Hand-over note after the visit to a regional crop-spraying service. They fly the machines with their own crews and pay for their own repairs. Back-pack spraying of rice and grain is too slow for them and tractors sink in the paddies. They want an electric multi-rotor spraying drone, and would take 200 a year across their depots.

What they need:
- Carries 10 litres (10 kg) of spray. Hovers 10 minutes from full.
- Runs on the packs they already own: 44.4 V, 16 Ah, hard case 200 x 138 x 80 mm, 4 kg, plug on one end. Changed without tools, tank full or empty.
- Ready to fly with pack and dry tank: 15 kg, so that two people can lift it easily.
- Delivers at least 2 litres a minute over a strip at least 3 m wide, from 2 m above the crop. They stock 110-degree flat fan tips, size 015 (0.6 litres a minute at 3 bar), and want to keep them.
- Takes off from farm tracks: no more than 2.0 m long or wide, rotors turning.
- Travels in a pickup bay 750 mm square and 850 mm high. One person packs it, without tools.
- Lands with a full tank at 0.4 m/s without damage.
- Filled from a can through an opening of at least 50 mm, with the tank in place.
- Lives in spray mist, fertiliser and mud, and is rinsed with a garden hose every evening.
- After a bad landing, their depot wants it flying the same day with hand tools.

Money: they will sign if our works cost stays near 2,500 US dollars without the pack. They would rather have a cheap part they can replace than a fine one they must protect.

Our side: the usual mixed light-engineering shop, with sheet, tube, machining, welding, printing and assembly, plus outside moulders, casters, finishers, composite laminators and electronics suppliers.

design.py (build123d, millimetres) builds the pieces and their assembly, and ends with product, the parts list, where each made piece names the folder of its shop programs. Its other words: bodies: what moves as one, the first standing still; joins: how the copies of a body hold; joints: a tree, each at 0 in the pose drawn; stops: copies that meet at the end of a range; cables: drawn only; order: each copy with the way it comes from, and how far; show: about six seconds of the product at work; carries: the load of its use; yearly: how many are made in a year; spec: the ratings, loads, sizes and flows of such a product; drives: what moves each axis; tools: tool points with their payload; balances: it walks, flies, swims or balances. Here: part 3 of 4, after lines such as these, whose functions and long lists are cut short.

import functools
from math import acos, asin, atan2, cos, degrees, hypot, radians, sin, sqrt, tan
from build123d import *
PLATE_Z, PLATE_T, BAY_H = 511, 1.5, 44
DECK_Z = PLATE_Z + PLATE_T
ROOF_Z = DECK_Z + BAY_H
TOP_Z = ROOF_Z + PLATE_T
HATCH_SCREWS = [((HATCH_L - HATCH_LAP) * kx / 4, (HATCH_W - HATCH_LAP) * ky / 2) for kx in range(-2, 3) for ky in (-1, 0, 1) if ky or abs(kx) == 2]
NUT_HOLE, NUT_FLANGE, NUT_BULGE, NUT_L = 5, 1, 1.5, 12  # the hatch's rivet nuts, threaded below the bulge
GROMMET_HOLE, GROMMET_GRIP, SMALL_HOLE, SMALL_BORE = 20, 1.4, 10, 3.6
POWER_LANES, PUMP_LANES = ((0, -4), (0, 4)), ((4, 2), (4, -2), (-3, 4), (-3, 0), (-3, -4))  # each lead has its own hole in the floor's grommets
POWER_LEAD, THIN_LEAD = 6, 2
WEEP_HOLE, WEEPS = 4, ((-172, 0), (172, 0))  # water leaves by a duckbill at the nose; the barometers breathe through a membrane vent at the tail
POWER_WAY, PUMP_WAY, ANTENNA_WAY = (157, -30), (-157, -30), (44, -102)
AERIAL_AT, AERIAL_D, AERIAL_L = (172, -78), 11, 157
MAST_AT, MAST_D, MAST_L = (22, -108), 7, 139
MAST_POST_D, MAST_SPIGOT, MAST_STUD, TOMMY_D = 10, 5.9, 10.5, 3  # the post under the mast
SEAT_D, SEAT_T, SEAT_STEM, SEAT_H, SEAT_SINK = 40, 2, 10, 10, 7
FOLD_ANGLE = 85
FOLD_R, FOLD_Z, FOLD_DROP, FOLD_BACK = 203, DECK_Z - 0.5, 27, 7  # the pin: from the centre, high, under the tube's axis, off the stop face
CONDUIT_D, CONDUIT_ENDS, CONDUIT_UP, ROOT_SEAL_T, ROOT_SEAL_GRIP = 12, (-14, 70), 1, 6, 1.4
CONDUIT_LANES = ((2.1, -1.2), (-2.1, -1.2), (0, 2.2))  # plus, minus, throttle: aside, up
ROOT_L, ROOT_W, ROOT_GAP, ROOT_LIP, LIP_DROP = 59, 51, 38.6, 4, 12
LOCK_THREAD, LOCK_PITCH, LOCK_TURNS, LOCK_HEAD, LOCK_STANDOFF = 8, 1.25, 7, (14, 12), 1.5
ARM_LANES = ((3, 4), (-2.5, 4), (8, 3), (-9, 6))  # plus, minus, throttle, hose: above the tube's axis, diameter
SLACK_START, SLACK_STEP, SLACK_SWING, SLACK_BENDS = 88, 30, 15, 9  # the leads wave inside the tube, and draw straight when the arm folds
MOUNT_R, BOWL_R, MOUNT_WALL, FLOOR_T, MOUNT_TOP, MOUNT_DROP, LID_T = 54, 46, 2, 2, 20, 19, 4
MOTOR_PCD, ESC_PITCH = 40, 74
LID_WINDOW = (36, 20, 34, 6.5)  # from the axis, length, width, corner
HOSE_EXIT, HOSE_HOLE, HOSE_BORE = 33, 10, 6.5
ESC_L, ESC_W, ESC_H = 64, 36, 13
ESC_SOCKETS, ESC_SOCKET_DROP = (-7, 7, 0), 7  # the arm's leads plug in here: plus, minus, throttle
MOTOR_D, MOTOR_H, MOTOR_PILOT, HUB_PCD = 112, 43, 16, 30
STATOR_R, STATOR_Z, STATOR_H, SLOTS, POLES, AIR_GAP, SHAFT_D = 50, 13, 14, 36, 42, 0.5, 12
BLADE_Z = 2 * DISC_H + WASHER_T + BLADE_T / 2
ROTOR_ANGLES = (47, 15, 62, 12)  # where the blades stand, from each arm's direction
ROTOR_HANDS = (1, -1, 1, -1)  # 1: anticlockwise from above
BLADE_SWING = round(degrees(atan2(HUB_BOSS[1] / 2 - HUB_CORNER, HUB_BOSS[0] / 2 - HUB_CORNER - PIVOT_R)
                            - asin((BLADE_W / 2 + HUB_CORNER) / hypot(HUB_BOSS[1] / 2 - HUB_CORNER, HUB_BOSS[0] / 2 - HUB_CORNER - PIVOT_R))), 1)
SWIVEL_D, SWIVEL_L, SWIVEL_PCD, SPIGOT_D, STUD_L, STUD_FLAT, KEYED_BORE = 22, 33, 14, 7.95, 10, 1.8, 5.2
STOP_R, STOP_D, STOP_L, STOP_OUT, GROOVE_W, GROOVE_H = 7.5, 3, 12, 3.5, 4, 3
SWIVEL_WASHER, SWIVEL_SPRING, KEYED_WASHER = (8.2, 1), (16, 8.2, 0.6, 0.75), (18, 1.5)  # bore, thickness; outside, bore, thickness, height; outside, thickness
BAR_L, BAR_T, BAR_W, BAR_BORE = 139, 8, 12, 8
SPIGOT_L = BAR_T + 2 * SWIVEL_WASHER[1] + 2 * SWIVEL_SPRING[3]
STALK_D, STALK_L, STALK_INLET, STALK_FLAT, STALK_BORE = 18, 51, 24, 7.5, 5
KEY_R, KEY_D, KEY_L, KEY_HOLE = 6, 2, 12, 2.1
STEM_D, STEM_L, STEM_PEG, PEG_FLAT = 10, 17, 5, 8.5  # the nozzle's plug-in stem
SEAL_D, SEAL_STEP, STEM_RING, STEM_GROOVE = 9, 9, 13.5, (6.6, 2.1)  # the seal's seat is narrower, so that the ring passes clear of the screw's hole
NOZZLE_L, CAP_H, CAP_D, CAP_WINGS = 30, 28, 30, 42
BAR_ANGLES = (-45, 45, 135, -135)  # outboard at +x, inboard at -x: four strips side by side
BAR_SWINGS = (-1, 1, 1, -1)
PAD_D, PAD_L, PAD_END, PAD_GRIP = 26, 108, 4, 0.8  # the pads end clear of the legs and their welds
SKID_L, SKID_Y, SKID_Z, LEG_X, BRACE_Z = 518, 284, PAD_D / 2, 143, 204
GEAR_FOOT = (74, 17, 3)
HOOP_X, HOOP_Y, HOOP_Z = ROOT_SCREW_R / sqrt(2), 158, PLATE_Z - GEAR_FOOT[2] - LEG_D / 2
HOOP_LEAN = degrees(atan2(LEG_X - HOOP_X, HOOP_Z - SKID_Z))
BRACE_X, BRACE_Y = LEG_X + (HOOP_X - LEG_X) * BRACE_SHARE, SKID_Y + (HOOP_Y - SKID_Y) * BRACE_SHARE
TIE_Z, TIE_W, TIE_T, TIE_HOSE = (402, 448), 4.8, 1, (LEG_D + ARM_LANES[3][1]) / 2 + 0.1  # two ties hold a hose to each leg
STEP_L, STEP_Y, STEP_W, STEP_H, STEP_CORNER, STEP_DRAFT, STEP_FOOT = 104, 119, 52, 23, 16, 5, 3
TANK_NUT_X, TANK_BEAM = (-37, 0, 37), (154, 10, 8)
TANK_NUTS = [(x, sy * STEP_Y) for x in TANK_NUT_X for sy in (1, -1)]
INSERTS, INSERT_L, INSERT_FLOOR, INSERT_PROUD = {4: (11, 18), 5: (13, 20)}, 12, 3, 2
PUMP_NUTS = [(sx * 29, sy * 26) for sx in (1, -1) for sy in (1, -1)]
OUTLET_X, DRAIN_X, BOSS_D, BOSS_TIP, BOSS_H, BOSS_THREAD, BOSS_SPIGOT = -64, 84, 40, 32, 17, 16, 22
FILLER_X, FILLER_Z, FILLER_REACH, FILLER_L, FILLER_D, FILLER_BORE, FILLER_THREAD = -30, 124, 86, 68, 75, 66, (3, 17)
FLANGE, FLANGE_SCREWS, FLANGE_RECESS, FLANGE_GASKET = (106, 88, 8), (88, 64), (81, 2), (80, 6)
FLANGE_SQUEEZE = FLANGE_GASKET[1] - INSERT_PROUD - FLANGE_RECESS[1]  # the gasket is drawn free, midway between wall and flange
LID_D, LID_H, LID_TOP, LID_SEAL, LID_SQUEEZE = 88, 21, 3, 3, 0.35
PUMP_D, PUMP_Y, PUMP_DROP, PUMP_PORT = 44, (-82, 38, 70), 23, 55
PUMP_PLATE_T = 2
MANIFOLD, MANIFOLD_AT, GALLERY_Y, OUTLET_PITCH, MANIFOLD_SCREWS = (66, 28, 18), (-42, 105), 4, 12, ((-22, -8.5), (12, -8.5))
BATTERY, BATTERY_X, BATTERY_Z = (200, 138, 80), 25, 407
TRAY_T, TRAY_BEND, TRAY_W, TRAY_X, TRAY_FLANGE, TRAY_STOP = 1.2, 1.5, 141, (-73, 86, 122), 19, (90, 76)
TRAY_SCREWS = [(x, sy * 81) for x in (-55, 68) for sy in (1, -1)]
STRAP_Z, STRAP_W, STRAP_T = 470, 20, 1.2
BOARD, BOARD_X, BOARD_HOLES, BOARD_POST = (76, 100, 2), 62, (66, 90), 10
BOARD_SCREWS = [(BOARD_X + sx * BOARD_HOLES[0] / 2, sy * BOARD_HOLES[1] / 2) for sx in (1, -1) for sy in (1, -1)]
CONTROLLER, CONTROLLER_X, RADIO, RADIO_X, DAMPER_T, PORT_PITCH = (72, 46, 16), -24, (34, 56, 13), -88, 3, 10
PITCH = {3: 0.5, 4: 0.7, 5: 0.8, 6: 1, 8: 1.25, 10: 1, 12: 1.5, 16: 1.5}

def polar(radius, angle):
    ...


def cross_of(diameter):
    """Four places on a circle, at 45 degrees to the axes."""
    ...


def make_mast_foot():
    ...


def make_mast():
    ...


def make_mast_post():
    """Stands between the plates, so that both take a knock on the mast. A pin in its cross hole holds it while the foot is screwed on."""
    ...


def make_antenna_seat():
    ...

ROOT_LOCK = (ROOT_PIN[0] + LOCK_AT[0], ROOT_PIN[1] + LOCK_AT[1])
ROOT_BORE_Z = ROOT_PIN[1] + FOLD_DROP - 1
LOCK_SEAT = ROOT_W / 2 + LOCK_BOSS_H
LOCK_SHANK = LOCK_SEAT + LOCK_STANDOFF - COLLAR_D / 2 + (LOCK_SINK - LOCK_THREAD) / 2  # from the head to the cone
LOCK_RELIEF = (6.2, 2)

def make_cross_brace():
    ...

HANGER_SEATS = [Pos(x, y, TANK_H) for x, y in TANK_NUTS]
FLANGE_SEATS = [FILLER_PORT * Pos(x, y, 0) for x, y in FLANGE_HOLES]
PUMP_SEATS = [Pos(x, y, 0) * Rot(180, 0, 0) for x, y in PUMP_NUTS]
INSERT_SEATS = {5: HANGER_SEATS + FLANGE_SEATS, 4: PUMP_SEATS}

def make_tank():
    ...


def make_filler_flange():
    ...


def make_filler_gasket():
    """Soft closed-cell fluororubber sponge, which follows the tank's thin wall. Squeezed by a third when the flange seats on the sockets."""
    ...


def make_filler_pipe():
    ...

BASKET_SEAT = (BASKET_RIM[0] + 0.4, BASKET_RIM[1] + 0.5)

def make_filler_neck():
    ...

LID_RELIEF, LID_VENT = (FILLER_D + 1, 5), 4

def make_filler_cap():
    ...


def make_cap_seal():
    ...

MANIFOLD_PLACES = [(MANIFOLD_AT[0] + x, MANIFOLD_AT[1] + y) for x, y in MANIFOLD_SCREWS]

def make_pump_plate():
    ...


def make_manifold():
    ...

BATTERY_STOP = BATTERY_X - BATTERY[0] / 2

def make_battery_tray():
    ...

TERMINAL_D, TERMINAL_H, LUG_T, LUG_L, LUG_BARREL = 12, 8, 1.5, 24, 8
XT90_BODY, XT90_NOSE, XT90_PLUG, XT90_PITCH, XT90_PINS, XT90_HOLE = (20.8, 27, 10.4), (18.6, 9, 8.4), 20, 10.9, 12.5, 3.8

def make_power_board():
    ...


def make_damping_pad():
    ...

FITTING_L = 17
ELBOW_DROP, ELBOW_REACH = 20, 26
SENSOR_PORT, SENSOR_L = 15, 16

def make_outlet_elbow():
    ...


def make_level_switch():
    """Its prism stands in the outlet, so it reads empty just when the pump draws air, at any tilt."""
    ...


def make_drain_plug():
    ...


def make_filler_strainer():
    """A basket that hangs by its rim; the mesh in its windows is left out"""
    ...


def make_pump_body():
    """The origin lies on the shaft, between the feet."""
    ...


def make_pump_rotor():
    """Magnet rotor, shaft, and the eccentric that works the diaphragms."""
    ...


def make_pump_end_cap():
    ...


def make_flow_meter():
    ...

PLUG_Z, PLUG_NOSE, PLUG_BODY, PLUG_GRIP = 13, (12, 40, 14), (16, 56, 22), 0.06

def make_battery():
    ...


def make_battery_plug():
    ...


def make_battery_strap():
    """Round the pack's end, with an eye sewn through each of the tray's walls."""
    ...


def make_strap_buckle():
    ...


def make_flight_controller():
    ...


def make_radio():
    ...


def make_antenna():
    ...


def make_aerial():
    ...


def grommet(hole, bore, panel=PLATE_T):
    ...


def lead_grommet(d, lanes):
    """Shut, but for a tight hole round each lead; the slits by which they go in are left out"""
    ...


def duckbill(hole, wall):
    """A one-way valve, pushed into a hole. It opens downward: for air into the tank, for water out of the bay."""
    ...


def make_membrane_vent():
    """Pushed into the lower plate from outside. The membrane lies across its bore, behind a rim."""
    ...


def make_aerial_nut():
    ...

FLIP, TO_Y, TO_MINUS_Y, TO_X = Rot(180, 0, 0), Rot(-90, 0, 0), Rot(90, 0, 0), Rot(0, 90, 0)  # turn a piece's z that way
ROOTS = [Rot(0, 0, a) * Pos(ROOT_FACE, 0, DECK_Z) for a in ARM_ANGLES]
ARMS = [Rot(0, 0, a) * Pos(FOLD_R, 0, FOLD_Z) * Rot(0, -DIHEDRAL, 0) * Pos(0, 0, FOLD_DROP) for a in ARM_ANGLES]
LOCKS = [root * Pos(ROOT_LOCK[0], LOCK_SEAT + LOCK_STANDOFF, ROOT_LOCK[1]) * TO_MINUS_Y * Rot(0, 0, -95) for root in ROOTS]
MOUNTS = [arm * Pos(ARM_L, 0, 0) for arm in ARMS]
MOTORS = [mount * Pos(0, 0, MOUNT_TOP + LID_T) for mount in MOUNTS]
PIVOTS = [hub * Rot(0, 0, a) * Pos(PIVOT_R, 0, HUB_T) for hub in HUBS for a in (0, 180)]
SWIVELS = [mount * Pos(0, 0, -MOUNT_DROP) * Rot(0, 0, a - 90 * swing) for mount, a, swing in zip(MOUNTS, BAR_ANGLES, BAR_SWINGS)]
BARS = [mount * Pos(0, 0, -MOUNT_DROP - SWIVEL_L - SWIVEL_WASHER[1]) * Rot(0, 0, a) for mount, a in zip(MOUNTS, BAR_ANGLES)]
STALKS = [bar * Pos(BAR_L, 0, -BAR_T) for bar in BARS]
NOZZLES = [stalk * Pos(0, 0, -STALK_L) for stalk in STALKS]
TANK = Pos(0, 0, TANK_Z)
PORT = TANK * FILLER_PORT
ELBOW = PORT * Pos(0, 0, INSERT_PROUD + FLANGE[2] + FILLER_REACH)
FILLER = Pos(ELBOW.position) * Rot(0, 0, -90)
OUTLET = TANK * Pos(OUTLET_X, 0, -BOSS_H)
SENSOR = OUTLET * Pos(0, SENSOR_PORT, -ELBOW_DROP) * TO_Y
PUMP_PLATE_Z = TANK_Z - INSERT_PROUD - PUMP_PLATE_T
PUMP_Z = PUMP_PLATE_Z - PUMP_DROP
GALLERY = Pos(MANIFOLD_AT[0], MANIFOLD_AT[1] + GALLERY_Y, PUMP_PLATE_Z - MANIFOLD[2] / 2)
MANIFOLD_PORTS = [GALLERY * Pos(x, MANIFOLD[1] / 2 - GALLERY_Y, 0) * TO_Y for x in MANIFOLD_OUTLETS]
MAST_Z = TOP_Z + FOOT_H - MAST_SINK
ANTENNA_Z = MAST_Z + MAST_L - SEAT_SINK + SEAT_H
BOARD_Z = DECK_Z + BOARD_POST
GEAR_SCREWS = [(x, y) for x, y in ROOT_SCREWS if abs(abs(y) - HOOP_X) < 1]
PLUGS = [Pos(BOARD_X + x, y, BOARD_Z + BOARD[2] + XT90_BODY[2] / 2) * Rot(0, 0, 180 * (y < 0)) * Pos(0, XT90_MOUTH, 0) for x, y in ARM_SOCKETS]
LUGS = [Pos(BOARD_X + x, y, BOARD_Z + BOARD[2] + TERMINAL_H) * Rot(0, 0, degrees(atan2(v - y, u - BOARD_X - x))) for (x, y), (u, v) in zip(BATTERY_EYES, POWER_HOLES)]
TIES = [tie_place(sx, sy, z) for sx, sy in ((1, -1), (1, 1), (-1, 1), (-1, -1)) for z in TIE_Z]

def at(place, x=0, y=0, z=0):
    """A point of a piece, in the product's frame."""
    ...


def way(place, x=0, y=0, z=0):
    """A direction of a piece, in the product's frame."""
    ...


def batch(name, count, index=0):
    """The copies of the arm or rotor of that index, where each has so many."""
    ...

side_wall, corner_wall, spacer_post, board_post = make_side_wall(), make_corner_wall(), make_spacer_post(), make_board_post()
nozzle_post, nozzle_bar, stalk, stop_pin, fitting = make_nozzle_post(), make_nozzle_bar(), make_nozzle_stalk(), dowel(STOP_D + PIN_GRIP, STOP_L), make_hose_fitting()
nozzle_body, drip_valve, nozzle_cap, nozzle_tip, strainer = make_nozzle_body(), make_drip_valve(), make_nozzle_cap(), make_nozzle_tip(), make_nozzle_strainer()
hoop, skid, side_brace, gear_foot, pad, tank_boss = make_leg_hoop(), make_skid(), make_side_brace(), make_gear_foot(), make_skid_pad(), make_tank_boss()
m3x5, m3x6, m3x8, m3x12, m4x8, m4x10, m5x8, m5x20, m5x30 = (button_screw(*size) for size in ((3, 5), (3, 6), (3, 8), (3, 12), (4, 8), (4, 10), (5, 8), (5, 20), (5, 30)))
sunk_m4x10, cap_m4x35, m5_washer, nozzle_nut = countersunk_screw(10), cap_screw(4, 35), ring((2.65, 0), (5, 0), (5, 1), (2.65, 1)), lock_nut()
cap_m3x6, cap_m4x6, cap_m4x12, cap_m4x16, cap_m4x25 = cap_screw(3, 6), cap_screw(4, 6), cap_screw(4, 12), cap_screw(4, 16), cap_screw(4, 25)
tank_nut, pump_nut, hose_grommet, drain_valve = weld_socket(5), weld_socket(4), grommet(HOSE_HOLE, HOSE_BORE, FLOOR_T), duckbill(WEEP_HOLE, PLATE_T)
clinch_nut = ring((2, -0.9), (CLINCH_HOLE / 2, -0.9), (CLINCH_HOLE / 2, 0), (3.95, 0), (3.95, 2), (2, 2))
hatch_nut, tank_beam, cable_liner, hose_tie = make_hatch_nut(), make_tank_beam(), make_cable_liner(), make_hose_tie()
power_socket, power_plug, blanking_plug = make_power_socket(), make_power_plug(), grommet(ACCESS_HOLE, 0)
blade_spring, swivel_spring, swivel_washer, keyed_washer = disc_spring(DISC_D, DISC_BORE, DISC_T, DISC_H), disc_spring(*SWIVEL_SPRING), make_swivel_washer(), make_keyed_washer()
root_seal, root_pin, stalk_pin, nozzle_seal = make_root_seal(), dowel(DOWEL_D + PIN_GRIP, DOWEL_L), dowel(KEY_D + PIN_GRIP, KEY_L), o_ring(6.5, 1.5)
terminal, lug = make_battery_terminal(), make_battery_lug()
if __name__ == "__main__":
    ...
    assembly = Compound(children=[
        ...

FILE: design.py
        *[swivel * nozzle_post for swivel in SWIVELS],  # Nozzle post
        *[swivel * Pos(x, y, FLOOR_T) * m3x8 for swivel in SWIVELS for x, y in cross_of(SWIVEL_PCD)],  # Nozzle post screw
        *[swivel * Pos(STOP_R, 0, -SWIVEL_L - STOP_OUT) * stop_pin for swivel in SWIVELS],  # Stop pin
        *[bar * nozzle_bar for bar in BARS],  # Nozzle bar
        *[swivel * Pos(0, 0, -SWIVEL_L - drop) * swivel_washer for swivel in SWIVELS for drop in (0, SWIVEL_WASHER[1] + BAR_T)],  # Swivel washer
        *[swivel * Pos(0, 0, SWIVEL_SPRING[3] - SWIVEL_L - SPIGOT_L) * Rot(turn, 0, 0) * swivel_spring for swivel in SWIVELS for turn in (0, 180)],  # Swivel spring
        *[swivel * Pos(0, 0, -SWIVEL_L - SPIGOT_L) * keyed_washer for swivel in SWIVELS],  # Keyed washer
        *[swivel * Pos(0, 0, -SWIVEL_L - SPIGOT_L - KEYED_WASHER[1]) * FLIP * nozzle_nut for swivel in SWIVELS],  # Nozzle nut
        *[bar * Pos(BAR_L - KEY_R, 0, -KEY_L) * stalk_pin for bar in BARS],  # Stalk pin
        *[place * stalk for place in STALKS],  # Nozzle stalk
        *[bar * Pos(BAR_L, 0, 0) * m5x20 for bar in BARS],  # Stalk screw
        *[place * Pos(-STALK_FLAT, 0, -STALK_INLET) * Rot(0, -90, 0) * fitting for place in STALKS],  # Hose fitting
        *[nozzle * nozzle_body for nozzle in NOZZLES],  # Nozzle body
        *[nozzle * Pos(0, 0, STEM_RING) * nozzle_seal for nozzle in NOZZLES],  # Nozzle seal
        *[nozzle * Pos(PEG_FLAT, 0, STEM_PEG) * TO_X * m3x5 for nozzle in NOZZLES],  # Nozzle screw
        *[nozzle * Pos(13, 0, -NOZZLE_L / 2) * TO_X * drip_valve for nozzle in NOZZLES],  # Drip valve
        *[nozzle * Pos(0, 0, -NOZZLE_L) * nozzle_cap for nozzle in NOZZLES],  # Nozzle cap
        *[nozzle * Pos(0, 0, -NOZZLE_L - 14) * nozzle_tip for nozzle in NOZZLES],  # Nozzle tip
        *[nozzle * Pos(0, 0, -NOZZLE_L - 14) * strainer for nozzle in NOZZLES],  # Nozzle strainer

        *[Rot(0, 0, a) * Pos(HOOP_X, 0, HOOP_Z) * Rot(0, -HOOP_LEAN, 0) * hoop for a in (0, 180)],  # Leg hoop
        *[Pos(0, s * SKID_Y, SKID_Z) * skid for s in (1, -1)],  # Skid
        *[Rot(0, 0, a) * Pos(0, BRACE_Y, BRACE_Z) * side_brace for a in (0, 180)],  # Side brace
        Pos(0, 0, BRACE_Z) * Rot(0, 0, 90) * make_cross_brace(),  # Cross brace-1
        *[Pos(sx * HOOP_X, sy * HOOP_X, PLATE_Z - GEAR_FOOT[2]) * gear_foot for sx in (1, -1) for sy in (1, -1)],  # Gear foot
        *[Pos(x, y, PLATE_Z - GEAR_FOOT[2]) * FLIP * cap_m4x12 for x, y in GEAR_SCREWS],  # Gear screw
        *[Pos(sx * (SKID_L / 2 + PAD_END - PAD_L), sy * SKID_Y, SKID_Z) * Rot(0, 90 * sx, 0) * pad for sx in (1, -1) for sy in (1, -1)],  # Skid pad
        *[tie * hose_tie for tie in TIES],  # Hose tie

        TANK * make_tank(),  # Tank-1
        *[TANK * seat * tank_nut for seat in INSERT_SEATS[5]],  # Tank nut
        *[Pos(0, s * STEP_Y, DECK_Z) * tank_beam for s in (1, -1)],  # Tank beam
        *[Pos(x, y, DECK_Z + TANK_BEAM[2]) * m5x20 for x, y in TANK_NUTS],  # Tank screw
        *[TANK * Pos(x, 0, 0) * tank_boss for x in (OUTLET_X, DRAIN_X)],  # Tank boss
        PORT * Pos(0, 0, -FLANGE_SQUEEZE / 2) * make_filler_gasket(),  # Filler gasket-1
        PORT * Pos(0, 0, INSERT_PROUD) * make_filler_flange(),  # Filler flange-1
        *[TANK * seat * Pos(0, 0, INSERT_PROUD + FLANGE[2]) * m5_washer for seat in FLANGE_SEATS],  # Flange washer
        *[TANK * seat * Pos(0, 0, INSERT_PROUD + FLANGE[2] + 1) * m5x20 for seat in FLANGE_SEATS],  # Flange screw
        ELBOW * FLIP * Rot(0, 0, 90) * make_filler_pipe(),  # Filler pipe-1
        FILLER * make_filler_neck(),  # Filler neck-1
        FILLER * Pos(0, 0, FILLER_L - BASKET_SEAT[1]) * make_filler_strainer(),  # Filler strainer-1
        FILLER * Pos(0, 0, FILLER_L - LID_SQUEEZE) * make_cap_seal(),  # Cap seal-1
        FILLER * Pos(0, 0, FILLER_L + LID_SEAL - LID_SQUEEZE) * make_filler_cap(),  # Filler cap-1
        FILLER * Pos(0, 0, FILLER_L + LID_SEAL - LID_SQUEEZE) * duckbill(LID_VENT, LID_TOP),  # Vent valve-1
        OUTLET * make_outlet_elbow(),  # Outlet elbow-1
        SENSOR * make_level_switch(),  # Level switch-1
        TANK * Pos(DRAIN_X, 0, -BOSS_H) * make_drain_plug(),  # Drain plug-1
        *[TANK * seat * pump_nut for seat in PUMP_SEATS],  # Pump nut
        Pos(0, 0, PUMP_PLATE_Z) * make_pump_plate(),  # Pump plate-1
        Pos(0, 0, PUMP_Z) * make_pump_body(),  # Pump body-1
        Pos(0, 0, PUMP_Z) * make_pump_rotor(),  # Pump rotor-1
        Pos(0, PUMP_Y[0] + 1, PUMP_Z) * TO_MINUS_Y * make_pump_end_cap(),  # Pump end cap-1
        *[Pos(x, y, PUMP_PLATE_Z - 3) * FLIP * cap_m4x16 for x, y in PUMP_NUTS],  # Pump screw
        Pos(*MANIFOLD_AT, PUMP_PLATE_Z) * make_manifold(),  # Manifold-1
        *[Pos(x, y, PUMP_PLATE_Z + PUMP_PLATE_T) * m4x10 for x, y in MANIFOLD_PLACES],  # Manifold screw
        *[port * fitting for port in MANIFOLD_PORTS],  # Hose fitting
        GALLERY * Pos(MANIFOLD[0] / 2, 0, 0) * make_flow_meter(),  # Flow meter-1

        Pos(0, 0, BATTERY_Z) * make_battery_tray(),  # Battery tray-1
        *[Pos(x, y, PLATE_Z - TRAY_T) * FLIP * clinch_nut for x, y in TRAY_SCREWS],  # Tray nut
        *[Pos(x, y, DECK_Z) * m4x8 for x, y in TRAY_SCREWS],  # Tray screw
        Pos(BATTERY_X, 0, BATTERY_Z) * make_battery(),  # Battery-1
        Pos(BATTERY_STOP + BATTERY[0], 0, BATTERY_Z + PLUG_Z) * make_battery_plug(),  # Battery plug-1
        Pos(0, 0, STRAP_Z) * make_battery_strap(),  # Battery strap-1
        Pos(BATTERY_STOP + BATTERY[0] + STRAP_T, 0, STRAP_Z) * make_strap_buckle(),  # Strap buckle-1
        *[Pos(x, y, DECK_Z) * board_post for x, y in BOARD_SCREWS],  # Board post
        Pos(BOARD_X, 0, BOARD_Z) * make_power_board(),  # Power board-1
        *[plug * power_socket for plug in PLUGS],  # Power socket
        *[plug * power_plug for plug in PLUGS],  # Power plug
        *[place * Pos(0, 0, -TERMINAL_H) * terminal for place in LUGS],  # Battery terminal
        *[place * lug for place in LUGS],  # Battery lug
        *[place * Pos(0, 0, LUG_T) * m5x8 for place in LUGS],  # Terminal screw
        *[Pos(x, y, PLATE_Z) * FLIP * m3x6 for x, y in BOARD_SCREWS],  # Board screw
        *[Pos(x, y, BOARD_Z + BOARD[2]) * m3x6 for x, y in BOARD_SCREWS],  # Board screw
        Pos(CONTROLLER_X, 0, DECK_Z) * make_damping_pad(),  # Damping pad-1
        Pos(CONTROLLER_X, 0, DECK_Z + DAMPER_T) * make_flight_controller(),  # Flight controller-1
        Pos(RADIO_X, 0, DECK_Z) * make_radio(),  # Radio-1
        Pos(*POWER_WAY, PLATE_Z) * lead_grommet(POWER_LEAD, POWER_LANES),  # Grommet-1
        Pos(*PUMP_WAY, PLATE_Z) * lead_grommet(THIN_LEAD, PUMP_LANES),  # Signal grommet-1
        Pos(*WEEPS[0], PLATE_Z) * drain_valve,  # Drain valve-1
        Pos(*WEEPS[1], DECK_Z) * FLIP * make_membrane_vent(),  # Membrane vent-1
        Pos(*ANTENNA_WAY, ROOF_Z) * grommet(SMALL_HOLE, SMALL_BORE),  # Antenna grommet-1
        Pos(*AERIAL_AT, PLATE_Z) * make_aerial(),  # Aerial-1
        Pos(*AERIAL_AT, DECK_Z) * make_aerial_nut(),  # Aerial nut-1
        Pos(*MAST_AT, TOP_Z) * make_mast_foot(),  # Mast foot-1
        Pos(*MAST_AT, DECK_Z) * make_mast_post(),  # Mast post-1
        Pos(*MAST_AT, MAST_Z) * make_mast(),  # Mast-1
        Pos(*MAST_AT, ANTENNA_Z - SEAT_H) * make_antenna_seat(),  # Antenna seat-1
        Pos(*MAST_AT, ANTENNA_Z) * make_antenna(),  # Antenna-1
    ])


# ================================================================ the product
def made(folder, material, finish, **more):
    return {"folder": folder, "material": material, "finish": finish, **more}


def bought(name, finish, material, grams, **more):
    return {"bought": name, "finish": finish, "material": material, "grams": grams, **more}


def thread(male, d, start, end, pitch=None):
    return {"male": male, "d": d, "pitch": pitch or PITCH[d], "from": list(start), "to": list(end)}


def stainless(name):
    return {"bought": name, "finish": "stainless steel", "material": "stainless steel 304"}


ALUMINIUM, LAMINATE, STEEL = "aluminium 6061-T6", "phenolic laminate", "stainless steel 303"
ANODISED, BLACK, CARBON, ORANGE, GREEN = "#242426 anodised", "#1c1c1e paint", "#202123 plastic", "#ff7a0a plastic", "#0fa878 plastic"
MOTOR = "brushless outrunner motor 10014, 100 rpm/V, 44.4 V 3 kW, 36 slots 42 poles, IP35"
NOZZLE = "anti-drip nozzle with strainer, quick cap and 110-015 flat fan tip, on a 10 mm plug-in stem"
PUMP = "brushless motor 44.4 V 60 W with driver and diaphragm pump head, 3.5 bar, 3.5 L/min"
STRAP = "webbing strap 20 mm with cam buckle, 600 N"

pieces = {
    "Lower plate": made("lower_plate", ALUMINIUM, ANODISED),
    "Upper plate": made("upper_plate", ALUMINIUM, ANODISED),
    "Hatch": made("hatch", LAMINATE, CARBON),
    "Hatch gasket": made("hatch_gasket", "foam", "black foam"),
    "Side wall": made("side_wall", LAMINATE, CARBON),
    "Corner wall": made("corner_wall", LAMINATE, CARBON),
    "Spacer post": made("spacer_post", ALUMINIUM, "#a31621 anodised"),
    "Board post": made("board_post", ALUMINIUM, "#a31621 anodised"),
    "Arm root": made("arm_root", ALUMINIUM, ANODISED, threads=[thread(False, LOCK_THREAD, (ROOT_LOCK[0], LOCK_SEAT, ROOT_LOCK[1]), (ROOT_LOCK[0], ROOT_GAP / 2, ROOT_LOCK[1]))]),
    "Arm socket": made("arm_socket", ALUMINIUM, ANODISED),
    "Fold pin": made("fold_pin", STEEL, "stainless steel"),
    "Fold bush": made("fold_bush", "phosphor bronze", "bronze"),
    "Lock screw": made("lock_screw", STEEL, "stainless steel", threads=[thread(True, LOCK_THREAD, (0, 0, LOCK_RELIEF[1]), (0, 0, LOCK_SHANK))]),
    "Arm tube": made("arm_tube", ALUMINIUM, ANODISED),
    "Cable clamp": made("cable_clamp", "rubber EPDM", "black rubber"),
    "Root seal": made("root_seal", "rubber EPDM", "black rubber"),
    "Motor mount": made("motor_mount", ALUMINIUM, ANODISED),
    "Motor plate": made("motor_plate", ALUMINIUM, ANODISED),
    "Hub": made("hub", ALUMINIUM, ANODISED),
    "Hub cap": made("hub_cap", ALUMINIUM, ANODISED),
    "Blade sleeve": made("blade_sleeve", STEEL, "stainless steel"),
    "Blade washer": made("blade_washer", "acetal (POM)", "white plastic"),
    "Blade CCW": made("blade_ccw", "PA6-GF30", CARBON),
    "Blade CW": made("blade_cw", "PA6-GF30", CARBON),
    "Nozzle post": made("nozzle_post", ALUMINIUM, ANODISED),
    "Nozzle bar": made("nozzle_bar", ALUMINIUM, ANODISED),
    "Swivel washer": made("swivel_washer", "acetal (POM)", "black plastic"),
    "Keyed washer": made("keyed_washer", "stainless steel 304", "stainless steel"),
    "Nozzle stalk": made("nozzle_stalk", "acetal (POM)", "black plastic"),
    "Leg hoop": made("leg_hoop", ALUMINIUM, BLACK),
    "Skid": made("skid", ALUMINIUM, BLACK),
    "Side brace": made("side_brace", ALUMINIUM, BLACK),
    "Cross brace": made("cross_brace", ALUMINIUM, BLACK),
    "Gear foot": made("gear_foot", ALUMINIUM, BLACK),
    "Skid pad": made("skid_pad", "rubber EPDM", "#3a3d40 rubber"),
    "Tank": made("tank", "HDPE", ORANGE),
    "Tank boss": made("tank_boss", "HDPE", ORANGE),
    "Filler neck": made("filler_neck", "HDPE", ORANGE, threads=[thread(True, FILLER_D, (0, 0, FILLER_L), (0, 0, FILLER_L - FILLER_THREAD[1]), FILLER_THREAD[0])]),
    "Filler cap": made("filler_cap", "HDPE", ORANGE, threads=[thread(False, FILLER_D, (0, 0, LID_TOP - LID_H), (0, 0, -LID_RELIEF[1]), FILLER_THREAD[0])]),
    "Cap seal": made("cap_seal", "rubber FKM", "black rubber"),
    "Filler pipe": made("filler_pipe", "HDPE", ORANGE),
    "Filler flange": made("filler_flange", "HDPE", ORANGE),
    "Filler gasket": made("filler_gasket", "foam", "black foam"),
    "Pump plate": made("pump_plate", "aluminium 5052-H32", ANODISED),
    "Manifold": made("manifold", "acetal (POM)", "black plastic"),
    "Battery tray": made("battery_tray", "aluminium 5052-H32", ANODISED),
    "Power board": made("power_board", "FR4", "green plastic"),
    "Damping pad": made("damping_pad", "foam", "grey foam"),
    "Mast foot": made("mast_foot", ALUMINIUM, ANODISED),
    "Mast": made("mast", "aluminium 7075-T6", ANODISED),

    "Mast post": made("mast_post", ALUMINIUM, ANODISED, threads=[thread(True, 5, (0, 0, BAY_H + MAST_STUD), (0, 0, BAY_H + 1.5 * PITCH[5]))]),
    "Tank beam": made("tank_beam", ALUMINIUM, ANODISED),
    "Cable liner": made("cable_liner", LAMINATE, CARBON),
    "Antenna seat": made("antenna_seat", ALUMINIUM, ANODISED),

    "Motor base": bought(MOTOR, BLACK, "aluminium", 90, threads=[thread(False, 4, (x, y, 0), (x, y, 8)) for x, y in cross_of(MOTOR_PCD)]),
    "Motor stator": bought(MOTOR, "dark grey steel", "steel", 190),
    "Motor winding": bought(MOTOR, "copper", "copper", 130),
    "Motor bearing": bought(MOTOR, "steel", "steel", 11),
    "Motor bell": bought(MOTOR, "#2b2c2f paint", "aluminium", 155, threads=[thread(False, 4, (x, y, MOTOR_H), (x, y, MOTOR_H - 10)) for x, y in cross_of(HUB_PCD)]),
    "Motor magnets": bought(MOTOR, "nickel", "steel", 73),
    "Motor shaft": bought(MOTOR, "steel", "steel", 30),
    "Speed controller": bought("potted sensorless speed controller 12S, 80 A, 100 A peak, with bullet sockets", BLACK, "aluminium", 85),
    "Nozzle body": bought(NOZZLE, "black plastic", "PP", 24),
    "Nozzle seal": {"bought": "ORING 6.5x1.5", "finish": "black rubber", "material": "rubber FKM"},
    "Drip valve": bought(NOZZLE, "black plastic", "PP", 2),
    "Nozzle cap": bought(NOZZLE, GREEN, "PP", 8),
    "Nozzle tip": bought(NOZZLE, GREEN, "acetal (POM)", 2),
    "Nozzle strainer": bought(NOZZLE, "blue plastic", "PP", 1),
    "Hose fitting": bought("push-in fitting M6 for 6 mm hose, with seal", "black plastic", "acetal (POM)", 3, threads=[thread(True, 6, (0, 0, 0), (0, 0, -4.5))]),
    "Outlet elbow": bought("push-in elbow M16x1.5 for 8 mm hose, with strainer, seal and M10x1 side port", "black plastic", "PP", 15,
                           threads=[thread(True, BOSS_THREAD, (0, 0, 0), (0, 0, 12)), thread(False, 10, (0, SENSOR_PORT, -ELBOW_DROP), (0, SENSOR_PORT - 8, -ELBOW_DROP))]),
    "Level switch": bought("optical liquid level switch 5 V, M10x1 with seal", "black plastic", "PPSU", 5, threads=[thread(True, 10, (0, 0, 0), (0, 0, -7))]),
    "Drain plug": bought("winged drain plug M16x1.5, with seal", "#d2500a plastic", "PP", 12, threads=[thread(True, BOSS_THREAD, (0, 0, 0), (0, 0, 12))]),
    "Filler strainer": bought("filler strainer basket 62 x 55, 30 mesh", "white plastic", "PP", 10),
    "Pump body": bought(PUMP, "black plastic", "PA6-GF30", 270),
    "Pump rotor": bought(PUMP, "steel", "steel", 70),
    "Pump end cap": bought(PUMP, "#d9dadc paint", "aluminium", 10),
    "Flow meter": bought("turbine flow meter 5 V, 0.3 to 6 L/min, M12x1.5 with seal and 8 mm push-in", "black plastic", "acetal (POM)", 30, threads=[thread(True, 12, (0, 0, 0), (-8, 0, 0))]),
    "Battery": bought("lithium polymer battery pack 12S 44.4 V 16 Ah 20C, in a hard case with fuse, protection board and thermistor", "#f4741c plastic", "PC", 4000),
    "Battery plug": bought("keyed anti-spark battery plug, sold with the pack, 150 A, 300 A peak", "black plastic", "PA6", 35),
    "Battery strap": bought(STRAP, "#3a1410 fabric", "fabric", 7, flexible=True),
    "Strap buckle": bought(STRAP, "black plastic", "acetal (POM)", 6),
    "Flight controller": bought("flight controller 5 V 3 W, with three inertial units, two barometers, flight fence and return to home", "#3c3f44 paint", "aluminium", 75),
    "Radio": bought("control and telemetry radio 2.4 GHz, 5 V 1 W", "black plastic", "ABS", 28),
    "Antenna": bought("satellite receiver with compass, 5 V", "#2b2c2f plastic", "ABS", 45),
    "Aerial": bought("rod aerial 2.4 GHz on an M6 bulkhead", "black plastic", "ABS", 20, threads=[thread(True, 6, (0, 0, 0), (0, 0, 9))]),
    "Power socket": bought("XT90PW-M socket for boards, 40 A, 90 A peak", "yellow plastic", "PA6", 8),
    "Power plug": bought("XT90H-F plug, 45 A, 90 A peak", "yellow plastic", "PA6", 8),
    "Battery terminal": bought("solder-in power terminal M5, 150 A, 300 A peak", "tin", "brass", 7, threads=[thread(False, 5, (0, 0, TERMINAL_H), (0, 0, 0))]),
    "Battery lug": bought("crimped ring terminal M5 for 8 AWG", "tin", "copper", 4),
    "Vent valve": bought("push-in duckbill vent valve for a 4 mm hole", "black rubber", "rubber FKM", 0.2),
    "Drain valve": bought("push-in duckbill drain valve for a 4 mm hole", "black rubber", "rubber EPDM", 0.2),
    "Membrane vent": bought("push-in vent with PTFE membrane for a 4 mm hole, IP66", "black rubber", "rubber EPDM", 0.3),
    "Blanking plug": bought("blind rubber grommet for an 11 mm hole", "black rubber", "rubber EPDM", 1),
    "Hose tie": bought("cable tie 4.8 mm", "black plastic", "PA6", 0.6, flexible=True),
    "Hatch nut": bought("sealed rivet nut M3 with a shut end", "stainless steel", "stainless steel 304", 1, set=True, threads=[thread(False, 3, (0, 0, -PLATE_T - NUT_BULGE), (0, 0, 1 - NUT_L))]),
    "Light pipe": bought("press-fit light pipe 3 x 32", "clear", "PC", 0.3),
    "Grommet": bought("slit sealing grommet for a 20 mm hole and two 6 mm leads", "black rubber", "rubber EPDM", 2),
    "Signal grommet": bought("slit sealing grommet for a 20 mm hole and five 2 mm leads", "black rubber", "rubber EPDM", 2),
    "Hose grommet": bought("rubber grommet for a 10 mm hole and a 6 mm hose", "black rubber", "rubber EPDM", 0.5),
    "Antenna grommet": bought("rubber grommet for a 10 mm hole and a 3.5 mm lead", "black rubber", "rubber EPDM", 0.7),
    "Tank nut": bought("spin-weld tank socket with a blind M5 stainless insert", ORANGE, "HDPE", 5, threads=[thread(False, 5, (0, 0, INSERT_PROUD), (0, 0, INSERT_PROUD - INSERT_L))]),
    "Pump nut": bought("spin-weld tank socket with a blind M4 stainless insert", ORANGE, "HDPE", 3.5, threads=[thread(False, 4, (0, 0, INSERT_PROUD), (0, 0, INSERT_PROUD - INSERT_L))]),
    **{name: stainless(size) for name, size in {
        "Lower post screw": "ISO7380 M3x8", "Upper post screw": "ISO7380 M3x8", "Hatch screw": "ISO7380 M3x12", "Board screw": "ISO7380 M3x6",
        "Upper root screw": "ISO7380 M4x10", "Lower root screw": "ISO7380 M4x10", "Gear screw": "ISO4762 M4x12", "Fold clip": "DIN6799 5",
        "Socket peg screw": "ISO4762 M4x6", "Mount peg screw": "ISO4762 M4x16", "Pinch screw": "ISO4762 M4x16", "Plate screw": "ISO4762 M4x25",
        "Motor screw": "ISO10642 M4x10", "Controller screw": "ISO4762 M3x6", "Hub screw": "ISO4762 M4x35", "Blade bolt": "ISO7380 M5x30",
        "Nozzle post screw": "ISO7380 M3x8", "Stalk screw": "ISO7380 M5x20", "Tank screw": "ISO7380 M5x20",
        "Pump screw": "ISO4762 M4x16", "Manifold screw": "ISO7380 M4x10", "Tray nut": "CLINCH M4", "Tray screw": "ISO7380 M4x8",
        "Aerial nut": "ISO4035 M6", "Nozzle nut": "ISO7040 M5", "Nozzle screw": "ISO7380 M3x5", "Flange screw": "ISO7380 M5x20", "Flange washer": "ISO7089 M5",
        "Terminal screw": "ISO7380 M5x8"}.items()},
    "Lock lever": bought("grooved pin ISO 8741 6x50, black oxide", "blackened steel", STEEL, 11),
    "Disc spring": bought("disc spring EN 16983 C20, 20 x 10.2 x 0.5, 1.15 high, 254 N at 0.49 of travel", "stainless steel", "stainless spring steel 301", 0.9),
    "Swivel spring": bought("disc spring EN 16983 B16, 16 x 8.2 x 0.6, 1.05 high, 410 N at 0.34 of travel", "stainless steel", "stainless spring steel 301", 0.7),
    "Stop pin": bought("coiled spring pin ISO 8750 3x12", "stainless steel", "stainless spring steel 301", 0.5),
    "Root pin": bought("coiled spring pin ISO 8750 3x6", "stainless steel", "stainless spring steel 301", 0.25),
    "Stalk pin": bought("coiled spring pin ISO 8750 2x12", "stainless steel", "stainless spring steel 301", 0.2),
}

BLADES = [f"Blade {'CCW' if ROTOR_HANDS[k // 2] > 0 else 'CW'}-{k // 4 * 2 + k % 2 + 1}" for k in range(8)]
ARM_COUNTS = {"Arm socket": 1, "Fold bush": 2, "Arm tube": 1, "Cable clamp": 1, "Socket peg screw": 1, "Pinch screw": 3, "Motor mount": 1, "Hose grommet": 1, "Mount peg screw": 1, "Motor plate": 1, "Plate screw": 4, "Motor screw": 4,
              "Speed controller": 1, "Controller screw": 2, "Motor base": 1, "Motor stator": 1, "Motor winding": 1, "Motor bearing": 2, "Nozzle post": 1, "Nozzle post screw": 4, "Stop pin": 1, "Nozzle nut": 1,
              "Cable liner": 1, "Swivel washer": 2, "Swivel spring": 2, "Keyed washer": 1}
ROTOR_COUNTS = {"Motor bell": 1, "Motor magnets": 1, "Motor shaft": 1, "Hub": 1, "Hub cap": 1, "Hub screw": 4, "Blade sleeve": 2, "Disc spring": 4, "Blade washer": 4, "Blade bolt": 2}
NOZZLE_PARTS = ("Nozzle body", "Drip valve", "Nozzle cap", "Nozzle tip", "Nozzle strainer")
LOCK_OPEN, LOCK_OUT = 360 * LOCK_TURNS, 360 * (LOCK_TURNS + 3)
BLADES_FOLDED, CAP_TURNS = 80, 6


def stowed(i):
    """What is done before an arm swings down: lock open, nozzle turned in, blades laid along the arm."""
    n = i + 1
    return {f"lock {n}": LOCK_OPEN, f"nozzle {n}": 180 * BAR_SWINGS[i] - BAR_ANGLES[i], f"rotor {n}": (90 - ROTOR_ANGLES[i]) * ROTOR_HANDS[i], f"blade {2 * n - 1}": BLADES_FOLDED, f"blade {2 * n}": -BLADES_FOLDED}


HANGER_NUTS, FLANGE_NUTS = batch("Tank nut", len(HANGER_SEATS)), batch("Tank nut", len(INSERT_SEATS[5]))[len(HANGER_SEATS):]
bodies, joints, stops, drives = {"frame": ["Lower plate-1"], "pump rotor": ["Pump rotor-1"]}, [], [], []
joins = [
    # The landing gear is TIG welded in a jig
    *[[hoop, tube, "weld"] for hoop in batch("Leg hoop", 2) for tube in batch("Skid", 2) + batch("Side brace", 2)],
    *[["Cross brace-1", brace, "weld"] for brace in batch("Side brace", 2)],
    *[[f"Gear foot-{k + 1}", f"Leg hoop-{k // 2 + 1}", "weld"] for k in range(4)],
    *[[f"Skid pad-{k + 1}", f"Skid-{k % 2 + 1}", "press"] for k in range(4)],
    # The bosses and the blind sockets are spin welded to the tank; the filler's three pieces are welded by hot plate
    *[[boss, "Tank-1", "weld"] for boss in batch("Tank boss", 2) + HANGER_NUTS + FLANGE_NUTS + batch("Pump nut", 4)], ["Filler pipe-1", "Filler flange-1", "weld"], ["Filler neck-1", "Filler pipe-1", "weld"],
    ["Filler strainer-1", "Filler neck-1", "rests"],
    # The walls are set in a jig and bedded in polyurethane sealant, which fills their slots and all seams to the plates, the roots and each other
    *[[wall, plate, "glue"] for wall in batch("Side wall", 4) + batch("Corner wall", 8) for plate in ("Lower plate-1", "Upper plate-1")],
    *[[pin, f"Arm root-{k // 2 + 1}", "press"] for k, pin in enumerate(batch("Root pin", 8))],
    *[[nut, "Battery tray-1", "press"] for nut in batch("Tray nut", 4)],
    *[[nut, "Upper plate-1", "crimp"] for nut in batch("Hatch nut", len(HATCH_SCREWS))],
    *[[socket, "Power board-1", "solder"] for socket in batch("Power socket", 4) + batch("Battery terminal", 2)],
    ["Light pipe-1", "Hatch-1", "press"], ["Grommet-1", "Lower plate-1", "press"], ["Signal grommet-1", "Lower plate-1", "press"], ["Pump end cap-1", "Pump body-1", "press"],
    # The plugs hold by their sprung contacts, and come off by hand
    ["Battery plug-1", "Battery-1", "press"], *[[f"Power plug-{n}", f"Power socket-{n}", "press"] for n in range(1, 5)],
    ["Battery strap-1", "Battery tray-1", "tie"], *[[f"Hose tie-{k + 1}", f"Leg hoop-{k // 4 + 1}", "tie"] for k in range(8)],
    # The pad, the controller and the radio are stuck down with double-sided tape
    ["Damping pad-1", "Lower plate-1", "glue"], ["Flight controller-1", "Damping pad-1", "glue"], ["Radio-1", "Lower plate-1", "glue"],
    # Epoxy; and every machine screw in metal is set with medium threadlocker
    ["Mast-1", "Mast foot-1", "glue"], ["Antenna seat-1", "Mast-1", "glue"], ["Antenna-1", "Antenna seat-1", "glue"],
]
for i in range(4):
    n, axis = i + 1, way(MOTORS[i], z=1)
    bodies[f"arm {n}"] = [copy for name, count in ARM_COUNTS.items() for copy in batch(name, count, i)]
    bodies[f"rotor {n}"] = [copy for name, count in ROTOR_COUNTS.items() for copy in batch(name, count, i)]
    bodies[f"lock {n}"] = [f"Lock screw-{n}", f"Lock lever-{n}"]
    bodies[f"nozzle {n}"] = [f"{name}-{n}" for name in ("Nozzle bar", "Nozzle stalk", "Stalk screw", "Stalk pin", "Hose fitting", "Nozzle seal", "Nozzle screw", *NOZZLE_PARTS)]
    joins += [*[[bush, f"Arm socket-{n}", "press"] for bush in batch("Fold bush", 2, i)], [f"Lock lever-{n}", f"Lock screw-{n}", "press"], [f"Stop pin-{n}", f"Nozzle post-{n}", "press"],
              [f"Root seal-{n}", f"Arm root-{n}", "press"], [f"Cable liner-{n}", f"Arm socket-{n}", "glue"], [f"Stalk pin-{n}", f"Nozzle bar-{n}", "press"],
              [f"Cable clamp-{n}", f"Arm tube-{n}", "press"], [f"Arm tube-{n}", f"Arm socket-{n}", "clamp"], [f"Arm tube-{n}", f"Motor mount-{n}", "clamp"]]
    joints += [
        {"name": f"lock {n}", "type": "screw", "on": "frame", "moves": f"lock {n}", "at": at(LOCKS[i]), "axis": way(LOCKS[i], z=-1), "pitch": LOCK_PITCH, "range": [0, LOCK_OUT], "comes_out": True},
        {"name": f"fold {n}", "type": "hinge", "on": "frame", "moves": f"arm {n}", "at": at(ARMS[i], z=-FOLD_DROP), "axis": way(ARMS[i], y=1), "range": [0, FOLD_ANGLE], "after": stowed(i),
         "holds_by": [f"Lock screw-{n}", f"Arm socket-{n}"]},
        {"name": f"rotor {n}", "type": "hinge", "on": f"arm {n}", "moves": f"rotor {n}", "at": at(MOTORS[i]), "axis": way(MOTORS[i], z=ROTOR_HANDS[i])},
        {"name": f"nozzle {n}", "type": "hinge", "on": f"arm {n}", "moves": f"nozzle {n}", "at": at(BARS[i]), "axis": axis, "range": sorted([0, 180 * BAR_SWINGS[i]]),
         "holds_by": [f"Swivel washer-{2 * n}", f"Nozzle bar-{n}"]},
    ]
    stops += [{"joint": f"fold {n}", "at": angle, "between": [f"Arm socket-{n}", f"Arm root-{n}"]} for angle in (0, FOLD_ANGLE)]
    stops += [{"joint": f"nozzle {n}", "at": angle, "between": [f"Nozzle bar-{n}", f"Stop pin-{n}"]} for angle in (0, 180 * BAR_SWINGS[i])]
    # The lock is drawn where its cone first bears; it tightens one turn further
    stops += [{"joint": f"lock {n}", "at": 0, "between": [f"Lock screw-{n}", f"Arm socket-{n}"]}]
    drives += [{"joint": f"rotor {n}", "by": [f"Motor stator-{n}", f"Motor bell-{n}"], "rated": 3.4, "peak": 6, "speed": 25000, "brake": False}]
    for k in (2 * i, 2 * i + 1):
        bodies[f"blade {k + 1}"] = [BLADES[k]]
        joints += [{"name": f"blade {k + 1}", "type": "hinge", "on": f"rotor {n}", "moves": f"blade {k + 1}", "at": at(PIVOTS[k], z=BLADE_Z), "axis": axis, "range": [-BLADE_SWING, BLADE_SWING],
                    "holds_by": [f"Blade washer-{2 * k + 1}", BLADES[k]]}]
        stops += [{"joint": f"blade {k + 1}", "at": angle, "between": [BLADES[k], f"Hub-{n}"]} for angle in (-BLADE_SWING, BLADE_SWING)]
bodies["cap"] = ["Filler cap-1", "Cap seal-1", "Vent valve-1"]
joints += [{"name": "cap", "type": "screw", "on": "frame", "moves": "cap", "at": at(FILLER, z=FILLER_L), "axis": way(FILLER, z=1), "pitch": FILLER_THREAD[0], "range": [0, 360 * CAP_TURNS], "comes_out": True}]
stops += [{"joint": "cap", "at": 0, "between": ["Cap seal-1", "Filler neck-1"]}]
joints += [{"name": "pump", "type": "hinge", "on": "frame", "moves": "pump rotor", "at": [0, 0, PUMP_Z], "axis": [0, 1, 0]}]
drives += [{"joint": "pump", "by": ["Pump body-1", "Pump rotor-1"], "rated": 0.15, "peak": 0.3, "speed": 18000, "brake": False}]


# ---------------------------------------------------------------- order of assembly
def put(names, comes_from=None, travel=40):
    step = {"put": [names] if isinstance(names, str) else names}
    return {**step, "from": list(comes_from), "travel": travel} if comes_from else step


def group(name, steps):
    return {"group": name, "steps": steps}


ABOVE, BELOW, TAIL, NOSE, FAR, NEAR = (0, 0, 1), (0, 0, -1), (1, 0, 0), (-1, 0, 0), (0, 1, 0), (0, -1, 0)


def arm_steps(i):
    n, arm = i + 1, ARMS[i]
    up, down, out, left, right = (way(arm, *v) for v in (ABOVE, BELOW, TAIL, FAR, NEAR))
    pinch, washers, discs = batch("Pinch screw", 3, i), batch("Blade washer", 4, i), batch("Disc spring", 4, i)
    shims, springs = batch("Swivel washer", 2, i), batch("Swivel spring", 2, i)
    motor = [f"Motor {part}-{n}" for part in ("base", "stator", "winding", "bell", "magnets", "shaft")] + batch("Motor bearing", 2, i)
    return [
        group(f"power set {n}", [put(f"Motor plate-{n}"), put(motor, up, 60), put(batch("Motor screw", 4, i), down), put(f"Speed controller-{n}", down), put(batch("Controller screw", 2, i), down)]),
        group(f"nozzle {n}", [put([f"{part}-{n}" for part in NOZZLE_PARTS]), put(f"Nozzle seal-{n}", up, 10)]),
        group(f"bar {n}", [put(f"Nozzle bar-{n}"), put(f"Stalk pin-{n}", down)]),
        group(f"nozzle carrier {n}", [put(f"Nozzle stalk-{n}"), put(f"Hose fitting-{n}", way(STALKS[i], -1)), put(f"@nozzle {n}", down), put(f"Nozzle screw-{n}", way(STALKS[i], 1)),
                                      put(f"@bar {n}", up), put(f"Stalk screw-{n}", up)]),
        # The leads go into the tube with their clamp; their ends are drawn out of the open mount and plugged into the speed controller before the power set is lowered
        group(f"whole arm {n}", [
            put(f"Arm socket-{n}"), put(f"Cable liner-{n}", way(arm, -1)), put(f"Fold bush-{2 * n - 1}", left), put(f"Fold bush-{2 * n}", right), put(f"Arm tube-{n}", out, 60), put(f"Socket peg screw-{n}", down), put(pinch[0], left),
            put(f"Cable clamp-{n}", out), put(f"Motor mount-{n}", out, 60), put(f"Mount peg screw-{n}", down), put(pinch[1:], left),
            put(f"Hose grommet-{n}", down, 10), put(f"Nozzle post-{n}", down), put(batch("Nozzle post screw", 4, i), up, 60), put(f"Stop pin-{n}", down),
            put(f"@power set {n}", up, 60), put(batch("Plate screw", 4, i), down, 60), put(shims[0], down), put(f"@nozzle carrier {n}", down), put(shims[1], down),
            put(springs[0], down), put(springs[1], down), put(f"Keyed washer-{n}", down), put(f"Nozzle nut-{n}", down)]),
        put(f"Root seal-{n}", way(ROOTS[i], 1), 80), put(f"@whole arm {n}", way(ROOTS[i], 1), 90), put(f"Fold pin-{n}", right, 70), put(f"Fold clip-{n}", way(ROOTS[i], 0, 0, -1), 15),
        group(f"lock {n}", [put(f"Lock screw-{n}"), put(f"Lock lever-{n}", way(LOCKS[i], -1), 60)]), put(f"@lock {n}", left),
        # The blades' stacks are laid on the hub in a jig, and the sleeves go in through cap and stacks
        group(f"propeller {n}", [put(f"Hub-{n}"), put(discs[::2], up), put(discs[1::2], up), put(washers[::2], up), put(BLADES[2 * i:2 * n], up),
                                 put(washers[1::2], up), put(f"Hub cap-{n}", up), put(batch("Blade sleeve", 2, i), up), put(batch("Blade bolt", 2, i), up)]),
        put(f"@propeller {n}", up), put(batch("Hub screw", 4, i), up),
    ]


PORT_WAY = way(PORT, z=1)
order = [
    *[group(f"root {i + 1}", [put(f"Arm root-{i + 1}"), put(batch("Root pin", 2, i), BELOW)]) for i in range(4)],
    put("Lower plate-1"), *[put(f"@root {i + 1}", ABOVE, 60) for i in range(4)], put(batch("Lower root screw", 8), BELOW),
    put(batch("Spacer post", 12), ABOVE), put(batch("Lower post screw", 12), BELOW),
    put(batch("Board post", 4), ABOVE), put(batch("Board screw", 4), BELOW),
    put(["Grommet-1", "Signal grommet-1", "Drain valve-1"], ABOVE, 10), put("Membrane vent-1", BELOW, 10),
    group("braces", [put("Side brace-2"), put("Cross brace-1", FAR), put("Side brace-1", FAR)]),
    group("landing gear", [put("Leg hoop-2"), put("@braces", TAIL), put("Leg hoop-1", TAIL), put(batch("Skid", 2), BELOW), put(batch("Gear foot", 4), ABOVE),
                           put(batch("Skid pad", 2), TAIL, 130), put(batch("Skid pad", 2, 1), NOSE, 130)]),
    put("@landing gear", BELOW, 180), put(batch("Gear screw", 8), BELOW),
    group("tray", [put("Battery tray-1"), put(batch("Tray nut", 4), BELOW, 10)]), {"put": ["@tray"], "path": [[0, 0, -30], [260, 0, 0]]}, put(batch("Tray screw", 4), ABOVE),
    put("Aerial-1", BELOW), put("Aerial nut-1", ABOVE),
    group("manifold", [put("Manifold-1"), put(batch("Hose fitting", 4, 1), FAR), put("Flow meter-1", TAIL), put("Pump plate-1", ABOVE), put(batch("Manifold screw", 2), ABOVE)]),
    group("tank", [put("Tank-1"), put(HANGER_NUTS, ABOVE), put(FLANGE_NUTS, PORT_WAY), put(batch("Pump nut", 4) + batch("Tank boss", 2), BELOW),
                   put("Outlet elbow-1", BELOW), put("Level switch-1", FAR), put("Drain plug-1", BELOW),
                   put("@manifold", BELOW), put(["Pump body-1", "Pump rotor-1", "Pump end cap-1"], BELOW), put(batch("Pump screw", 4), BELOW)]),
    {"put": ["@tank"], "path": [[0, 0, -26], [-350, 0, 0]]}, put(batch("Tank beam", 2), ABOVE), put(batch("Tank screw", len(TANK_NUTS)), ABOVE),
    # The filler is screwed on once the tank has passed between the legs
    group("filler", [put("Filler pipe-1"), put("Filler neck-1", ABOVE), put("Filler flange-1", [-v for v in PORT_WAY]), put("Filler gasket-1", [-v for v in PORT_WAY])]),
    put("@filler", FAR, 120), put(batch("Flange washer", 4), PORT_WAY, 10), put(batch("Flange screw", 4), PORT_WAY, 20),
    {"put": batch("Hose tie", len(TIES)), "in_place": "tied"},
    put(batch("Side wall", 4), ABOVE, 60), put(batch("Corner wall", 8), ABOVE, 60),
    group("roof", [put("Upper plate-1"), put(batch("Hatch nut", len(HATCH_SCREWS)), ABOVE), put("Antenna grommet-1", ABOVE, 10), put("Mast post-1", BELOW), put("Mast foot-1", ABOVE),
                   put("Mast-1", ABOVE), put("Antenna seat-1", ABOVE), put("Antenna-1", ABOVE)]),
    put("@roof", ABOVE), put(batch("Upper root screw", 16) + batch("Upper post screw", 12), ABOVE), put(batch("Blanking plug", len(TANK_NUTS)), ABOVE, 10),
    # All the electronics go in, and come out again, through the hatch
    group("board", [put("Power board-1"), put(batch("Power socket", 4) + batch("Battery terminal", 2), ABOVE)]), put("@board", ABOVE, 60), put(batch("Board screw", 4, 1), ABOVE),
    put(batch("Battery lug", 2), ABOVE, 60), put(batch("Terminal screw", 2), ABOVE),
    put("Damping pad-1", ABOVE, 60), put("Flight controller-1", ABOVE, 60), put("Radio-1", ABOVE, 60),
    *[step for i in range(4) for step in arm_steps(i)],
    *[{"put": [f"Power plug-{i + 1}"], "path": [way(PLUGS[i], y=10), [0, 0, 11], way(PLUGS[i], y=-30), [0, 0, 50]]} for i in range(4)],
    put("Hatch gasket-1", ABOVE), put("Hatch-1", ABOVE), put(batch("Hatch screw", len(HATCH_SCREWS)), ABOVE), put("Light pipe-1", ABOVE),
    put("Filler strainer-1", ABOVE, 70), group("cap", [put("Filler cap-1"), put("Vent valve-1", ABOVE, 10), put("Cap seal-1", BELOW)]), put("@cap", ABOVE),
    put("Battery-1", TAIL, 280), {"put": ["Battery strap-1"], "in_place": "tied"}, {"put": ["Strap buckle-1"], "path": [[0, 0, 8], [40, 0, 0]]}, put("Battery plug-1", TAIL),
]


# ---------------------------------------------------------------- leads and hoses
def lead(d, finish, *corners, bend=3.3):
    """A lead or hose along straight runs between (body, point) corners, bent to so many diameters at each, or to the corner's own radius."""
    points = [Vector(*corner[1]) for corner in corners]
    ways = [(b - a).normalized() for a, b in zip(points, points[1:])]
    through = [(corners[0][0], points[0], ways[0])]
    for k in range(1, len(points) - 1):
        radius = corners[k][2] if len(corners[k]) > 2 else bend * d
        tangent = radius * tan(radians(ways[k - 1].get_angle(ways[k])) / 2)
        for side, direction in ((-1, ways[k - 1]), (1, ways[k])):
            point = points[k] + direction * side * tangent
            if (point - through[-1][1]).dot(direction) > 0.1 and (point - points[-1]).length > 1:
                through.append((corners[k][0], point, direction))
    through.append((corners[-1][0], points[-1], ways[-1]))
    return {"d": d, "finish": finish, "through": [[body, [round(v, 2) for v in point], [round(v, 4) for v in direction]] for body, point, direction in through]}


def fixed(*points):
    return [("frame", point) for point in points]


RED, DARK, GREY, HOSE = "#c81e1e rubber", "black rubber", "#55585c rubber", "#e4edd2 plastic"
BOARD_TOP, CONTROLLER_Z, RADIO_Z = BOARD_Z + BOARD[2], DECK_Z + DAMPER_T + CONTROLLER[2] / 2, DECK_Z + RADIO[2] / 2
PLUG_AT = (BATTERY_STOP + BATTERY[0] + PLUG_BODY[0], BATTERY_Z + PLUG_Z)
GALLERY_Z, LUG_Z = PUMP_PLATE_Z - MANIFOLD[2] / 2, BOARD_TOP + TERMINAL_H + LUG_BARREL / 2 - 0.2


def on_board(place, z=BOARD_TOP, along=0):
    return BOARD_X + place[0], place[1] + along, z


def port(k, side, out=0, z=CONTROLLER_Z):
    """The flight controller's sockets, counted from the tail, and the way out of them."""
    return CONTROLLER_X + (2.5 - k) * PORT_PITCH, side * (CONTROLLER[1] / 2 + out), z


def in_conduit(i, aside=0, up=0):
    """Its end in the root, its way past the stop face, and its end in the arm."""
    arm = f"arm {i + 1}"
    return [("frame", at(ROOTS[i], CONDUIT_ENDS[0], aside, ROOT_BORE_Z + up)), ("frame", at(ROOTS[i], 0, aside, ROOT_BORE_Z + up), 60),
            (arm, at(ARMS[i], 16, aside, CONDUIT_UP + up), 60), (arm, at(ARMS[i], CONDUIT_ENDS[1], aside, CONDUIT_UP + up))]


def down_the_arm(i, k):
    """Through the conduit, in waves along the tube, and through the clamp to the speed controller."""
    arm, up, (aside, rise), socket_z = f"arm {i + 1}", ARM_LANES[k][0], CONDUIT_LANES[k], MOUNT_TOP - ESC_SOCKET_DROP
    waves = [at(ARMS[i], SLACK_START + (n + 0.5) * SLACK_STEP, SLACK_SWING * (-1) ** n, up) for n in range(SLACK_BENDS)]
    points = [at(ARMS[i], SLACK_START - 10, aside, CONDUIT_UP + rise), *waves, at(ARMS[i], SLACK_START + SLACK_BENDS * SLACK_STEP + 10, 0, up),
              at(MOUNTS[i], -50, 0, up), at(MOUNTS[i], -30, ESC_SOCKETS[k], socket_z), at(MOUNTS[i], -ESC_W / 2, ESC_SOCKETS[k], socket_z)]
    return [("frame", at(ROOTS[i], CONDUIT_ENDS[0] - 12, aside, ROOT_BORE_Z + rise), 40), *in_conduit(i, aside, rise)[1:3], *[(arm, point, 16) for point in points]]


def arm_leads(i):
    side, arm, mount = (-1, 1, 1, -1)[i], f"arm {i + 1}", MOUNTS[i]
    leads = [lead(CONDUIT_D, "black plastic", *in_conduit(i))]
    for k, (pole, colour) in enumerate(((1, RED), (-1, DARK))):
        x, y, z = at(PLUGS[i], pole * XT90_PITCH / 2, XT90_PLUG)
        inner = x < at(PLUGS[i])[0]
        if i < 2:
            way_in = [(x, side * 89, z + 0.5)]
        else:
            y_run = 96 if inner else 101
            way_in = [(x, side * y_run, z), (-20, side * y_run, z + 1), (-76, side * (y_run - 12), 537)]
        leads.append(lead(ARM_LANES[k][1], colour, *fixed((x, y, z), *way_in), *down_the_arm(i, k)))
    k = (0, 1, 4, 2)[i]
    rise = [port(k, side, 26), (22, side * 60, 540), (64, side * 62, 541)] if i < 2 else [port(k, side, 22), port(k, side, 42, 538), (-70, side * 70, 541)]
    leads.append(lead(ARM_LANES[2][1], GREY, *fixed(port(k, side), *rise), *down_the_arm(i, 2)))
    for y in (-6, 0, 6):
        leads.append(lead(3, DARK, (arm, at(mount, ESC_W / 2, y, 12)), (arm, at(mount, LID_WINDOW[0], y, 12)), (arm, at(mount, LID_WINDOW[0], y, MOUNT_TOP + LID_T + STATOR_Z - 3))))
    return leads


def arm_hose(i, outlet, *round_the_tank):
    """From the manifold up a leg to an arm's root, in under its socket, and out below the motor in a loop that lets the nozzle swing."""
    arm, nozzle, start = f"arm {i + 1}", f"nozzle {i + 1}", MANIFOLD_PORTS[outlet]
    inlet, (up, d) = -STALK_FLAT - FITTING_L, ARM_LANES[3]
    x, y = polar(HOSE_EXIT, -BAR_ANGLES[i])
    if i < 2:
        loop = [((x, y, -100), 20), ((76, 0, -BAR_T - STALK_INLET), 36)]
    else:
        loop = [((x, y, 20), 20), ((-72, y, -15), 38), ((-28, y / 2, -82), 42), ((58, 0, -BAR_T - STALK_INLET), 90)]
    loop = [(arm, at(MOUNTS[i], HOSE_EXIT, 0, 6), 18.5), *[(arm, at(BARS[i], *point), radius) for point, radius in loop]]
    climb = [at(TIES[2 * i], TIE_HOSE, 0, -50), at(TIES[2 * i + 1], TIE_HOSE, 0, 9), at(ROOTS[i], -5, -7 * (-1) ** i, -36), at(ROOTS[i], 8, 0, -19)]
    return lead(d, HOSE, *fixed(at(start, z=FITTING_L), at(start, z=FITTING_L + 24 + 8 * (outlet in (1, 2))), *round_the_tank, *climb),
                (arm, at(ARMS[i], 27, 0, up)), (arm, at(MOUNTS[i], -40, 0, up)), *loop,
                (nozzle, at(STALKS[i], inlet - 12, 0, -STALK_INLET)), (nozzle, at(STALKS[i], inlet, 0, -STALK_INLET)))
